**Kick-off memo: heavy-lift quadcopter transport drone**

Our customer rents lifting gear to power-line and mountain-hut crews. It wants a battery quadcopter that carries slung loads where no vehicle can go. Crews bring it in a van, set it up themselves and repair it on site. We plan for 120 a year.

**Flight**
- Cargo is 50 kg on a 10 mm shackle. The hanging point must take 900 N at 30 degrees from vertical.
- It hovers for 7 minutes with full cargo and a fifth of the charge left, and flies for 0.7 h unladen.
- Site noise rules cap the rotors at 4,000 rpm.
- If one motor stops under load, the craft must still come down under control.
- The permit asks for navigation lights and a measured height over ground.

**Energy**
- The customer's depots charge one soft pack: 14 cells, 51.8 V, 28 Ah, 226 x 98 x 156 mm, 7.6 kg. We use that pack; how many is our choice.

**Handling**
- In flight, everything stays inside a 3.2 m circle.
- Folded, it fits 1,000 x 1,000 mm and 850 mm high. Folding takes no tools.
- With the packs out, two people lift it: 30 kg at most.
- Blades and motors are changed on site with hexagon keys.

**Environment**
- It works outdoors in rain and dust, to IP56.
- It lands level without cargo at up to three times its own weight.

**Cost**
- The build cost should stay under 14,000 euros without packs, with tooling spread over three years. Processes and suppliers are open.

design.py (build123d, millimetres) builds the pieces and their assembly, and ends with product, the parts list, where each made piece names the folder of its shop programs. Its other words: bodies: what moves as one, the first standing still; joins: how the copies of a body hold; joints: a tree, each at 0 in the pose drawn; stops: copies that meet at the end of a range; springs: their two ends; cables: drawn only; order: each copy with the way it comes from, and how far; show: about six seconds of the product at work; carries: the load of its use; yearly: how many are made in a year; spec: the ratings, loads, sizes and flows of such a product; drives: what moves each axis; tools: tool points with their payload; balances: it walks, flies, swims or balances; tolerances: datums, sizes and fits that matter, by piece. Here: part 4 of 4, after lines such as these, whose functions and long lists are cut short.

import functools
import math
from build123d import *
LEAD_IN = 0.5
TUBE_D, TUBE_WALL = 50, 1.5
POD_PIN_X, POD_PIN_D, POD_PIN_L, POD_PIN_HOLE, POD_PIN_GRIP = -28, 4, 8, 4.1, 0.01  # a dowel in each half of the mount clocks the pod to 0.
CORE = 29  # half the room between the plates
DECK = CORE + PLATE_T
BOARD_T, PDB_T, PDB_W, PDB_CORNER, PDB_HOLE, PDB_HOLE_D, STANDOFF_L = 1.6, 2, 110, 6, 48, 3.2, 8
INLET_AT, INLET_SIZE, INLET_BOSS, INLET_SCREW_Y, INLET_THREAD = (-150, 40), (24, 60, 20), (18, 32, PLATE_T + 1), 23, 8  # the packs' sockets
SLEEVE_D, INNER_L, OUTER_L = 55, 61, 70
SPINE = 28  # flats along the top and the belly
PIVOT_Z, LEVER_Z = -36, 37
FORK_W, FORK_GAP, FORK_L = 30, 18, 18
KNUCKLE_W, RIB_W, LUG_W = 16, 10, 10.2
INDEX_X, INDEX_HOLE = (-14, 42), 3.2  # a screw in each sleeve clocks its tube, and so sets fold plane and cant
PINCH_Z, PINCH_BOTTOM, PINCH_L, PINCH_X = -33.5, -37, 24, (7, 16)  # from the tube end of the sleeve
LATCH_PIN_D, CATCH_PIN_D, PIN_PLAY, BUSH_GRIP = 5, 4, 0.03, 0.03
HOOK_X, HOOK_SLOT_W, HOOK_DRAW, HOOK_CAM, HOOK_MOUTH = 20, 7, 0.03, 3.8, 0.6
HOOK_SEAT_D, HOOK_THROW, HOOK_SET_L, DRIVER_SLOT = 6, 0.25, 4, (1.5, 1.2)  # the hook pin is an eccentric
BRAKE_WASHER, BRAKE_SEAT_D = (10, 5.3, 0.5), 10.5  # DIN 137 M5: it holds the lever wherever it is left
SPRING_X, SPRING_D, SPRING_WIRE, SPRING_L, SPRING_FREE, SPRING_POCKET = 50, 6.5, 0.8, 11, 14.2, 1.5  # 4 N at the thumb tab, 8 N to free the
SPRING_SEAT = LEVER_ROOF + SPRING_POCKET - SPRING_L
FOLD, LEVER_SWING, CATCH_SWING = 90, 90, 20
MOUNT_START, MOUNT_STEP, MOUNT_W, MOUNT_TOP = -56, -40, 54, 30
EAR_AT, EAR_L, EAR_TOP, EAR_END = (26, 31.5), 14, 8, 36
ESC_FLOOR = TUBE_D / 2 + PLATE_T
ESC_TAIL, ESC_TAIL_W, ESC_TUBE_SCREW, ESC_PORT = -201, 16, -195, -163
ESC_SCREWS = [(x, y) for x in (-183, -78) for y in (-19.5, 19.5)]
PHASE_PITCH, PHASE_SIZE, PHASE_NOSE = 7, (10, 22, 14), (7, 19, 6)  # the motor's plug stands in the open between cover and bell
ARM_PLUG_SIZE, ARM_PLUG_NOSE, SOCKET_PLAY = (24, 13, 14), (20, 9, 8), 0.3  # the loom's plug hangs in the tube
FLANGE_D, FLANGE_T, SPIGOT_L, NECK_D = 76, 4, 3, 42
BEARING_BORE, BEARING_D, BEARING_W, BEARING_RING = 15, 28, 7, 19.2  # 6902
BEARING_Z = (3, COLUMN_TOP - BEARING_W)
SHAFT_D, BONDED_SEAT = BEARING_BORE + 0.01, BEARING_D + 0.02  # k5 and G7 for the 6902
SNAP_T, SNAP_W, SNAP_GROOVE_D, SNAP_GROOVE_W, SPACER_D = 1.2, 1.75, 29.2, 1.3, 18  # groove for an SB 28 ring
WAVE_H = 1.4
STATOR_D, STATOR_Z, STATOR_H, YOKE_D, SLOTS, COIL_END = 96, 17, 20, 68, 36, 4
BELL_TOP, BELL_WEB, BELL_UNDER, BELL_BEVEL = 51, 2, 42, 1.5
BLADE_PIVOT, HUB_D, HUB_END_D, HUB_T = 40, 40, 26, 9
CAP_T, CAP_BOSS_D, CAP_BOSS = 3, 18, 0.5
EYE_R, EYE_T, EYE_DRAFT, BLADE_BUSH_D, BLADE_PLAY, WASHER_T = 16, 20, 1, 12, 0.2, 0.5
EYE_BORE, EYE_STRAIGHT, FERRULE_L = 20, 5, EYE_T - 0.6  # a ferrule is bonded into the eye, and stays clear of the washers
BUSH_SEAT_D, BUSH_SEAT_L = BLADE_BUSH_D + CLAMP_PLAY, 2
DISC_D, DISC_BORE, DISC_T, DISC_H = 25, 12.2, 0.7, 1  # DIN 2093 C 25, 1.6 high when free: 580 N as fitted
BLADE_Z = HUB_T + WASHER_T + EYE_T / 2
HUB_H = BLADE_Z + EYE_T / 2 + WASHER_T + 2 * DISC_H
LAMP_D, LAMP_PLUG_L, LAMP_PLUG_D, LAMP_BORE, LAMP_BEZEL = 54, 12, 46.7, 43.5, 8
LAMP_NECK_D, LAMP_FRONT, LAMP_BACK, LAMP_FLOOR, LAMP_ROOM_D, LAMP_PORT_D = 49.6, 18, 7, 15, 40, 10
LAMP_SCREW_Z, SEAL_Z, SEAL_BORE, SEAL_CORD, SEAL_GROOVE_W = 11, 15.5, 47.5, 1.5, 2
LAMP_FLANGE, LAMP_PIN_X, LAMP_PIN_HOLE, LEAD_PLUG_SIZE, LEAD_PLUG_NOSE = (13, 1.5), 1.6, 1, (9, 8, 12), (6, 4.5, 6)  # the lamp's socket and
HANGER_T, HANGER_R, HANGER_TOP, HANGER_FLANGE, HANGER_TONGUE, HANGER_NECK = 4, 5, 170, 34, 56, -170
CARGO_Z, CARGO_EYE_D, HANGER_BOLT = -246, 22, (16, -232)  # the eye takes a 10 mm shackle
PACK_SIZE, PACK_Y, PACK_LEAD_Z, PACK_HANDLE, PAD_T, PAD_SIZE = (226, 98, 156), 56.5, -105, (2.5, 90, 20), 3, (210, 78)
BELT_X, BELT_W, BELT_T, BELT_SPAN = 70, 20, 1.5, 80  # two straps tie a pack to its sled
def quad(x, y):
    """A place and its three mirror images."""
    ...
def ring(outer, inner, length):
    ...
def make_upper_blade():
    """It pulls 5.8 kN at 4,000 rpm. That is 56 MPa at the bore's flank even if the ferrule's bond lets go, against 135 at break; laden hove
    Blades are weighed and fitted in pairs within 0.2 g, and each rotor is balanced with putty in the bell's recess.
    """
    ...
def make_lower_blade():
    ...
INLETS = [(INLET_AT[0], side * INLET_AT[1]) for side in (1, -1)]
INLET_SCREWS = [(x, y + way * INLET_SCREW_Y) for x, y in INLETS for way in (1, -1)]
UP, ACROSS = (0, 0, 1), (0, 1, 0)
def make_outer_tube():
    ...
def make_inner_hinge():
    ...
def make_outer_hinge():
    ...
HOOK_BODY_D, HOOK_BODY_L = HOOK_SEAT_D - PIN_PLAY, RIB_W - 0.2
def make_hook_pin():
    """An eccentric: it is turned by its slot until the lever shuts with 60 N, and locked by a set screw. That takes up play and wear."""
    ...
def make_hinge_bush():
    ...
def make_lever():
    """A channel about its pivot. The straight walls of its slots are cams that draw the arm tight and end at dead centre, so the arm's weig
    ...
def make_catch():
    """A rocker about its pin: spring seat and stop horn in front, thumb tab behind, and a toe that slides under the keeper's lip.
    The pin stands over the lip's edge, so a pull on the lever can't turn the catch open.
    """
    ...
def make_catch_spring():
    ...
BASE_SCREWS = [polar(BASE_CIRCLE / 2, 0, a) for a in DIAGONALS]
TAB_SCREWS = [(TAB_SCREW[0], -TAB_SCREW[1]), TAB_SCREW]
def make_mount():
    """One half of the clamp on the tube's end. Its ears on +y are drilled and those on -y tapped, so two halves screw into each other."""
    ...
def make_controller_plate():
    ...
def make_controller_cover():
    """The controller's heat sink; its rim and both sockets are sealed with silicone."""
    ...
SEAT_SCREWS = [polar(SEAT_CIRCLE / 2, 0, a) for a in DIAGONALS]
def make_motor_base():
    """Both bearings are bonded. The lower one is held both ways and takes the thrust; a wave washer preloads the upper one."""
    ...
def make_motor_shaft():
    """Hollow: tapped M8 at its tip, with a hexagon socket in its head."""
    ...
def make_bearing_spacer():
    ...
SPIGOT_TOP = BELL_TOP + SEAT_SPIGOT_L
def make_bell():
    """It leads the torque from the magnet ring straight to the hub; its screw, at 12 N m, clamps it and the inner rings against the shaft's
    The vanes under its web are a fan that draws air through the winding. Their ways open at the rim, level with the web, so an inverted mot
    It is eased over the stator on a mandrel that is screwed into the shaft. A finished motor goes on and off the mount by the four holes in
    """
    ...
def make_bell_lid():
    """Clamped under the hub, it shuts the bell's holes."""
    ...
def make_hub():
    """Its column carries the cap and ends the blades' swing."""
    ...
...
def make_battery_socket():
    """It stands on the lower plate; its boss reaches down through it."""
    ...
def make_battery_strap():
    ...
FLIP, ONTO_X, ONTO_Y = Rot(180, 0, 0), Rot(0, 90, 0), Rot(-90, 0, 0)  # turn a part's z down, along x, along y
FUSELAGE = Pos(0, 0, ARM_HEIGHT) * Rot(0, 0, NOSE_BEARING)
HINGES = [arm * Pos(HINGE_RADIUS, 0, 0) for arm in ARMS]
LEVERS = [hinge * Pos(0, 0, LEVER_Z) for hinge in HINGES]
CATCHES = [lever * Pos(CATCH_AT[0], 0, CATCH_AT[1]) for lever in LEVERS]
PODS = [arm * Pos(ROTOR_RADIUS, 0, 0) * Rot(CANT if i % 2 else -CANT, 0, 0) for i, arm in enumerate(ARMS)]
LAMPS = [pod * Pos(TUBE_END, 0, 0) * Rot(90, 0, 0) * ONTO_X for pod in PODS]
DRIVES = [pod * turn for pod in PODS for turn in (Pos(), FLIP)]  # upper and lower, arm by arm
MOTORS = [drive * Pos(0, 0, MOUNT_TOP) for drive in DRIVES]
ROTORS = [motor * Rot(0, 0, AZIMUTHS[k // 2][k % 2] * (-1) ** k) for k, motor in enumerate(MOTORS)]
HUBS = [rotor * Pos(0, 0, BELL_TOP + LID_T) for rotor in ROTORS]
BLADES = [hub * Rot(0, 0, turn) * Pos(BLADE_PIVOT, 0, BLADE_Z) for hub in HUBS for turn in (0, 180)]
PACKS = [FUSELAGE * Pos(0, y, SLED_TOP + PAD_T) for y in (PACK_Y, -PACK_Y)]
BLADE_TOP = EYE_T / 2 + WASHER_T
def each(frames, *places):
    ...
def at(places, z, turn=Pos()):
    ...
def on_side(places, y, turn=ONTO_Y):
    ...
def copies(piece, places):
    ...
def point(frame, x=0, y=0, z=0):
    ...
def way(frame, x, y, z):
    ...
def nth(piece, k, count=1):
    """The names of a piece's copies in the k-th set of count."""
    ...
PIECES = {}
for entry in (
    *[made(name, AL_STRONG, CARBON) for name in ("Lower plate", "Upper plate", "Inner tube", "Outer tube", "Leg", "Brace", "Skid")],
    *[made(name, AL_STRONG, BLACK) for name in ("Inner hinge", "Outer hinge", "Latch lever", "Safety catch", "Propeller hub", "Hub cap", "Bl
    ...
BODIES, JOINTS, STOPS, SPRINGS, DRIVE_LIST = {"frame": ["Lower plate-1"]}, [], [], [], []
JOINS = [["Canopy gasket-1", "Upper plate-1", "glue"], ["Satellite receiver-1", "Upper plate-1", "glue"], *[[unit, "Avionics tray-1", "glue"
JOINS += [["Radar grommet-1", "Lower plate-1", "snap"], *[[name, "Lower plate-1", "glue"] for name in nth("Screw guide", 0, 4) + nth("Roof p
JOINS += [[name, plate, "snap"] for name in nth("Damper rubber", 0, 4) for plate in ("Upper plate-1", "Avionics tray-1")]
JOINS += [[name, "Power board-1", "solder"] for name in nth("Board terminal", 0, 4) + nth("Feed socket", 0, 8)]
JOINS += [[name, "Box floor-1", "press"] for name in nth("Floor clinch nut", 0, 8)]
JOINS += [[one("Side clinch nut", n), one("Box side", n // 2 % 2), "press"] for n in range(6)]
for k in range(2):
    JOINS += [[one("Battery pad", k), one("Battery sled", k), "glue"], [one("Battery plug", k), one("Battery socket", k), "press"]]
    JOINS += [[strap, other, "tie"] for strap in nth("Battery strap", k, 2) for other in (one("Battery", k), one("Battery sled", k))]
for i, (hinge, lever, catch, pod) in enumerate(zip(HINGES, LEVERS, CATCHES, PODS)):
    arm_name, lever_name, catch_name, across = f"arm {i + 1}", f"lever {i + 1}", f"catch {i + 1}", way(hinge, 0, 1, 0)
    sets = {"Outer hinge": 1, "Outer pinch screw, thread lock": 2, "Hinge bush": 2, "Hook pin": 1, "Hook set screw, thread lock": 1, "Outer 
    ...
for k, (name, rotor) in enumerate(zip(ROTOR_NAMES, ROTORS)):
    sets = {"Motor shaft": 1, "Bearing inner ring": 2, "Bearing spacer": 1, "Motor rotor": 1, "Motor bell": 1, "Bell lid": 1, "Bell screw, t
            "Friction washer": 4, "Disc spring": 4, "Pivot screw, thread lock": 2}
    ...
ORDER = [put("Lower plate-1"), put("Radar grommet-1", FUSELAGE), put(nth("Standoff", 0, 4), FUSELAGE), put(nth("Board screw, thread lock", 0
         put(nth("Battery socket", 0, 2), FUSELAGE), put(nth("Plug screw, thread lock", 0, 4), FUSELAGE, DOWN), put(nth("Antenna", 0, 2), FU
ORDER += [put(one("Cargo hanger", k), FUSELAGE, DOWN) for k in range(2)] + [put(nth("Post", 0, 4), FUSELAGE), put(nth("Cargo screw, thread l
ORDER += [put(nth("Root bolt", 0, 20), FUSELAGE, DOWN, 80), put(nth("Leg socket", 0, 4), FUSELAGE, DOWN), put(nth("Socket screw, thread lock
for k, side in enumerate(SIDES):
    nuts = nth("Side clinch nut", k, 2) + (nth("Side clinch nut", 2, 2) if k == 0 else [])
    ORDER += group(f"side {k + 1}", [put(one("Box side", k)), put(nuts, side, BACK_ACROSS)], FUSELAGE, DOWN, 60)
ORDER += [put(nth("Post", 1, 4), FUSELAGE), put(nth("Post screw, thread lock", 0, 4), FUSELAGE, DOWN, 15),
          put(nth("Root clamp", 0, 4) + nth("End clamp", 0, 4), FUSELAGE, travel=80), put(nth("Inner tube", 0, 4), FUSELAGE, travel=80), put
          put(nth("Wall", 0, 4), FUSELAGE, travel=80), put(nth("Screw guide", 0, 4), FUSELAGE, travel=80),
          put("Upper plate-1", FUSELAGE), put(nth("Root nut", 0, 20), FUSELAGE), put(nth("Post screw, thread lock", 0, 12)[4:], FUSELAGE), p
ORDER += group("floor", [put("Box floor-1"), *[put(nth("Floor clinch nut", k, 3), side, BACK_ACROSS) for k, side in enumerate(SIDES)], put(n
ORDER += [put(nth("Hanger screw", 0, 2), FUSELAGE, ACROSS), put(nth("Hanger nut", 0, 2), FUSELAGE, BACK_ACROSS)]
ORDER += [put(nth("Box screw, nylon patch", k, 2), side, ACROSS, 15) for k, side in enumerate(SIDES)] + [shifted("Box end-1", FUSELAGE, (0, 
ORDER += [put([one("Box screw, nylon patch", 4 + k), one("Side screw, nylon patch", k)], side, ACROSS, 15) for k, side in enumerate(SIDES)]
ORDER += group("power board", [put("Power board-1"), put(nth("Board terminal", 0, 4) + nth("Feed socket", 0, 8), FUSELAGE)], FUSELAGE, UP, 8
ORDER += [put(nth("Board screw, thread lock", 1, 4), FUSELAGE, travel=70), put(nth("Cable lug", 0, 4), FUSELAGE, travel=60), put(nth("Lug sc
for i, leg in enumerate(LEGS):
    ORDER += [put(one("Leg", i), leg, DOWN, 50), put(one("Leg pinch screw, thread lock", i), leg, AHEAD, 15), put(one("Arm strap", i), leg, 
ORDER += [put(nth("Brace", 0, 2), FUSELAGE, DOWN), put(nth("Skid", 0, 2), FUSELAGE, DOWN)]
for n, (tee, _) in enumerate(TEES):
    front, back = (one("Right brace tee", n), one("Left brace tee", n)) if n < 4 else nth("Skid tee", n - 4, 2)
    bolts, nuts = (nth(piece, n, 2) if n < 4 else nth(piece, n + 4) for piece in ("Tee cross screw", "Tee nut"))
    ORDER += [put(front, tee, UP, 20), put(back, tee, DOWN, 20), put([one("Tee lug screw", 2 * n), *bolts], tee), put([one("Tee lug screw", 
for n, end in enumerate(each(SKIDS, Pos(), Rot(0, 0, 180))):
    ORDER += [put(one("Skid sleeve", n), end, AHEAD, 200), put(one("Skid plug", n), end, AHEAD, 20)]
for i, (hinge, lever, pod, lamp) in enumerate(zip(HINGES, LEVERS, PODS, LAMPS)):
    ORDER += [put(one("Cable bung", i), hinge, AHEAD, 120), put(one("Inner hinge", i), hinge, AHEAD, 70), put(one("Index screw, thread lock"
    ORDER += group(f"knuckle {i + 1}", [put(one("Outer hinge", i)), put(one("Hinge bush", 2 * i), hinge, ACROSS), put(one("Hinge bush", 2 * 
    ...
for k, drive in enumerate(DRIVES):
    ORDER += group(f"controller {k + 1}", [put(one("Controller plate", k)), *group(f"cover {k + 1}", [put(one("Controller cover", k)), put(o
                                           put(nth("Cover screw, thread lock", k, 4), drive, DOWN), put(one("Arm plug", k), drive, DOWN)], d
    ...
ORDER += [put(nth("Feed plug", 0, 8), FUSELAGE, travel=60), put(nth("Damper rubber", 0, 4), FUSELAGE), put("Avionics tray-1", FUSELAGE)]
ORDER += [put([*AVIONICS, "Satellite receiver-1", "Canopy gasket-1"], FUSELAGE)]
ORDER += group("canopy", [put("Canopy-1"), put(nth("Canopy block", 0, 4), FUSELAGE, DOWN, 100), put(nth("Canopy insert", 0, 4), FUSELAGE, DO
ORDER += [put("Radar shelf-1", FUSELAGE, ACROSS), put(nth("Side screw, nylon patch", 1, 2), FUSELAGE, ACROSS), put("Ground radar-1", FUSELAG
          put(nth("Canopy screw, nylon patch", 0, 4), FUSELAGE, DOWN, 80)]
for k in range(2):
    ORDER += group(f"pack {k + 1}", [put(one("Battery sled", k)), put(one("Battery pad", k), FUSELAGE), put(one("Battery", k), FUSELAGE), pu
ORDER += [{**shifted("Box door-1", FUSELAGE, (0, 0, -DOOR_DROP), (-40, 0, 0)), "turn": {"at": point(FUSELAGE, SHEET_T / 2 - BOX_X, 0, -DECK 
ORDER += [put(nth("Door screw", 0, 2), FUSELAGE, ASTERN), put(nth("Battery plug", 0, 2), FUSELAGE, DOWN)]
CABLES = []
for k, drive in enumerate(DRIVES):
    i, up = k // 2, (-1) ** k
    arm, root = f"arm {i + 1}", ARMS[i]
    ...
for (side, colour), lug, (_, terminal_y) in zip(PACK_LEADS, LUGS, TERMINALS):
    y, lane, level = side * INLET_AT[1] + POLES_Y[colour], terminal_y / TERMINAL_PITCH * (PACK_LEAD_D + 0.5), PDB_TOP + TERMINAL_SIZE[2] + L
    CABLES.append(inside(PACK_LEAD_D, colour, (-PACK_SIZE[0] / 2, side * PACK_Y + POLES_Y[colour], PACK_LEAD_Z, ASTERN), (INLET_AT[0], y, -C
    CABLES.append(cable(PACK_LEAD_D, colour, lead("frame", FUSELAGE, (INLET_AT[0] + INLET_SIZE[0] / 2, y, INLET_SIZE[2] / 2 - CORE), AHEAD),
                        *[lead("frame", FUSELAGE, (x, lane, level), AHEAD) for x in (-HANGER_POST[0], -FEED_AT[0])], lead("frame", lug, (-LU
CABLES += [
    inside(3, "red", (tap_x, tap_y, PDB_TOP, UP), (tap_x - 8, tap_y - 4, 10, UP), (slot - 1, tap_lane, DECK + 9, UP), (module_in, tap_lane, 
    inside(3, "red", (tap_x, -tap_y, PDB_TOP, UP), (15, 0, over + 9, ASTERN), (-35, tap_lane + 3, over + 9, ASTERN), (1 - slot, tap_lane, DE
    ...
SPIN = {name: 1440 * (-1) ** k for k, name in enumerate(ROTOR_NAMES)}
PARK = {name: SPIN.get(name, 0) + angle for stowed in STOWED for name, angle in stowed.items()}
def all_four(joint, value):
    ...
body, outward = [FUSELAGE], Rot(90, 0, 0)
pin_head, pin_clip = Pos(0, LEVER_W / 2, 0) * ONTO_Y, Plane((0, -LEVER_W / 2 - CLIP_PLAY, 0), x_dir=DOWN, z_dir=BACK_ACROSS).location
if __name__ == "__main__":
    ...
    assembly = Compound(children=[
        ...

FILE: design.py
        *copies(make_battery_sled(), each(PACKS, Pos(0, 0, -PAD_T))),  # Battery sled
        *copies(make_battery_pad(), each(PACKS, Pos(0, 0, -PAD_T))),  # Battery pad
        *copies(make_battery(), PACKS),  # Battery
        *copies(make_battery_plug(), each(body, *at(INLETS, -CORE - INLET_BOSS[2], FLIP))),  # Battery plug
        *copies(make_battery_socket(), each(body, *at(INLETS, -CORE))),  # Battery socket
        *copies(button_screw(4, 8), each(body, *at(INLET_SCREWS, -DECK, FLIP))),  # Plug screw, thread lock
        *copies(make_battery_strap(), each(PACKS, Pos(BELT_X, 0, 0), Pos(-BELT_X, 0, 0))),  # Battery strap

        *copies(make_inner_hinge(), HINGES),  # Inner hinge
        *copies(make_outer_hinge(), HINGES),  # Outer hinge
        *copies(cap_screw(3, 16), each(HINGES, *on_side([(x - INNER_L, PINCH_Z) for x in PINCH_X], -KNUCKLE_W / 2, outward))),  # Inner pinch screw, thread lock
        *copies(cap_screw(3, 16), each(HINGES, *on_side([(OUTER_L - x, PINCH_Z) for x in PINCH_X], -KNUCKLE_W / 2, outward))),  # Outer pinch screw, thread lock
        *copies(button_screw(3, 5), each(HINGES, Pos(INDEX_X[0], 0, -SPINE) * FLIP, Pos(INDEX_X[1], 0, SPINE))),  # Index screw, thread lock
        *copies(make_hinge_bush(), each(HINGES, Pos(0, KNUCKLE_W / 2, PIVOT_Z) * ONTO_Y, Pos(0, -KNUCKLE_W / 2, PIVOT_Z) * outward)),  # Hinge bush
        *copies(make_hinge_pin(), each(HINGES, Pos(0, FORK_W / 2, PIVOT_Z) * outward)),  # Hinge pin
        *copies(ring(*HINGE_WASHER), each(HINGES, Pos(0, FORK_W / 2, PIVOT_Z) * ONTO_Y)),  # Hinge washer
        *copies(lock_nut(6), each(HINGES, Pos(0, FORK_W / 2 + HINGE_WASHER[2], PIVOT_Z) * ONTO_Y)),  # Hinge nut
        *copies(make_lever(), LEVERS),  # Latch lever
        *copies(clevis_pin(LATCH_PIN_D), each(LEVERS, pin_head)),  # Lever pin
        *copies(e_clip(LATCH_PIN_D), each(LEVERS, pin_clip)),  # Lever pin clip
        *copies(ring(*BRAKE_WASHER), each(LEVERS, Pos(0, -LUG_W / 2, 0) * ONTO_Y)),  # Lever wave washer
        *copies(make_hook_pin(), each(LEVERS, Plane((HOOK_X, 0, 0), x_dir=UP, z_dir=ACROSS).location)),  # Hook pin
        *copies(make_set_screw(), each(LEVERS, Pos(HOOK_X, 0, HOOK_THROW + HOOK_BODY_D / 2 + HOOK_SET_L))),  # Hook set screw, thread lock
        *copies(make_catch(), CATCHES),  # Safety catch
        *copies(clevis_pin(CATCH_PIN_D), each(CATCHES, pin_head)),  # Catch pin
        *copies(e_clip(CATCH_PIN_D), each(CATCHES, pin_clip)),  # Catch pin clip
        *copies(make_catch_spring(), each(LEVERS, Pos(SPRING_X, 0, SPRING_SEAT))),  # Catch spring

        *copies(make_outer_tube(), [pod if i % 2 else pod * FLIP for i, pod in enumerate(PODS)]),  # Outer tube
        *copies(make_mount(), DRIVES),  # Motor mount
        *copies(dowel(POD_PIN_D, POD_PIN_L), each(DRIVES, Pos(POD_PIN_X, 0, MOUNT_TOP - LEAD_IN - POD_PIN_L))),  # Pod pin
        *copies(cap_screw(4, 16), each(DRIVES, *at(quad(*EAR_AT)[:2], EAR_TOP))),  # Mount screw, thread lock
        *copies(make_controller_plate(), each(DRIVES, Pos(0, 0, TUBE_D / 2))),  # Controller plate
        *copies(make_controller(), DRIVES),  # Speed controller
        *copies(make_controller_cover(), DRIVES),  # Controller cover
        *copies(button_screw(3, 8), each(DRIVES, *at(ESC_SCREWS, TUBE_D / 2, FLIP))),  # Cover screw, thread lock
        *copies(button_screw(4, 8), each(DRIVES, *at(TAB_SCREWS, ESC_FLOOR))),  # Tab screw, thread lock
        *copies(button_screw(3, 4), each(DRIVES, Pos(ESC_TUBE_SCREW, 0, ESC_FLOOR))),  # Tube screw, thread lock
        *copies(plug(PHASE_SIZE, PHASE_NOSE), each(DRIVES, PHASE_PLACE)),  # Phase plug
        *copies(plug(ARM_PLUG_SIZE, ARM_PLUG_NOSE), each(DRIVES, ARM_PLUG_PLACE)),  # Arm plug
        *copies(make_lamp_housing(), LAMPS),  # Lamp housing
        *copies(make_lamp_board(), each(LAMPS, Pos(0, 0, LAMP_FLOOR))),  # Lamp board
        *copies(make_seal(), each(LAMPS, Pos(0, 0, SEAL_Z))),  # Lamp seal
        *copies(make_lamp_socket(), LAMPS),  # Lamp socket
        *copies(plug(LEAD_PLUG_SIZE, LEAD_PLUG_NOSE), each(LAMPS, LAMP_MOUTH)),  # Lamp plug
        *copies(make_lens(), LAMPS),  # Lamp lens
        *copies(button_screw(2.5, 6), each(LAMPS, *at(LAMP_SCREWS, LAMP_FLOOR + BOARD_T), Pos(0, LAMP_D / 2, LAMP_SCREW_Z) * ONTO_Y, Pos(0, -LAMP_D / 2, LAMP_SCREW_Z) * outward)),  # Lamp screw, nylon patch

        *copies(make_motor_base(), MOTORS),  # Motor base
        *copies(cap_screw(4, 10), each(MOTORS, *at(BASE_SCREWS, FLANGE_T))),  # Base screw, thread lock
        *copies(make_stator(), MOTORS),  # Motor stator
        *copies(make_bearing_outer(), each(MOTORS, *[Pos(0, 0, z) for z in BEARING_Z])),  # Bearing outer ring
        *copies(make_bearing_inner(), each(MOTORS, *[Pos(0, 0, z) for z in BEARING_Z])),  # Bearing inner ring
        *copies(make_wave_washer(), each(MOTORS, Pos(0, 0, BEARING_Z[1] - WAVE_H))),  # Wave washer
        *copies(make_snap_ring(), each(MOTORS, Pos(0, 0, BEARING_Z[0] - SNAP_T))),  # Snap ring
        *copies(make_bearing_spacer(), each(ROTORS, Pos(0, 0, BEARING_Z[0] + BEARING_W))),  # Bearing spacer
        *copies(make_motor_shaft(), ROTORS),  # Motor shaft
        *copies(make_magnet_ring(), ROTORS),  # Motor rotor
        *copies(make_bell(), ROTORS),  # Motor bell
        *copies(make_bell_lid(), each(ROTORS, Pos(0, 0, BELL_TOP))),  # Bell lid
        *copies(button_screw(8, 20), each(ROTORS, Pos(0, 0, SPIGOT_TOP))),  # Bell screw, thread lock

        *copies(make_hub(), HUBS),  # Propeller hub
        *copies(button_screw(4, 45), each(HUBS, *at(SEAT_SCREWS, HUB_H + CAP_T))),  # Hub screw, thread lock
        *copies(make_hub_cap(), each(HUBS, Pos(0, 0, HUB_H))),  # Hub cap
        *copies(make_blade_bush(), each(BLADES, Pos(0, 0, -BLADE_TOP - BUSH_SEAT_L))),  # Pivot bush
        *copies(make_blade_ferrule(), each(BLADES, Pos(0, 0, -FERRULE_L / 2))),  # Blade ferrule
        *copies(ring(HUB_END_D, BLADE_BUSH_D + BLADE_PLAY, WASHER_T), each(BLADES, Pos(0, 0, -BLADE_TOP), Pos(0, 0, EYE_T / 2))),  # Friction washer
        *copies(make_disc_spring(), each(BLADES, Pos(0, 0, BLADE_TOP), Pos(0, 0, BLADE_TOP + 2 * DISC_H) * FLIP)),  # Disc spring
        *copies(button_screw(8, 35), each(BLADES, Pos(0, 0, HUB_H - BLADE_Z + CAP_T + CAP_BOSS))),  # Pivot screw, thread lock
        *copies(make_upper_blade(), [place for n, place in enumerate(BLADES) if n % 4 < 2]),  # Upper propeller blade
        *copies(make_lower_blade(), [place * FLIP for n, place in enumerate(BLADES) if n % 4 >= 2]),  # Lower propeller blade
    ])

product = {
    "name": "Heavy-lift coaxial quadcopter transport drone",
    "yearly": 120,
    "pieces": PIECES,
    "bodies": BODIES,
    "joins": JOINS,
    "joints": JOINTS,
    "stops": STOPS,
    "springs": SPRINGS,
    "drives": DRIVE_LIST,
    "cables": CABLES,
    "order": ORDER,
    "tools": [{"on": "Cargo hanger-1", "at": point(FUSELAGE, z=CARGO_Z - CARGO_EYE_D / 2), "payload_kg": 50}],
    "carries": [{"on": nth("Cargo hanger", 0, 2), "newtons": 500}],
    "tolerances": {"Motor base": {"features": [{"at": [0, 0, z + BEARING_W / 2], "d": BONDED_SEAT, "size": "H7"} for z in BEARING_Z]},
                   "Motor shaft": {"features": [{"at": [SHAFT_D / 2, 0, STATOR_Z], "size": "h5"}]}},
    "balances": True,
    "show": [{"move": SPIN, "seconds": 3, "steady": True}, {"move": {**PARK, **all_four("catch", CATCH_SWING)}, "seconds": 1}, {"move": all_four("lever", LEVER_SWING), "seconds": 0.6}, {"move": all_four("fold", FOLD), "seconds": 1.6}],
    "spec": {"grams": 38400, "volts": 51.8, "ip": 56, "run_hours": 0.7, "rpm": 4000, "use": "aircraft, outdoor",
             "loads": [{"on": "Cargo hanger-1", "newtons": 900, "way": way(FUSELAGE, 0, 1, -math.sqrt(3)), "at": point(FUSELAGE, y=HANGER_T / 2, z=CARGO_Z - CARGO_EYE_D / 2)}]},
}
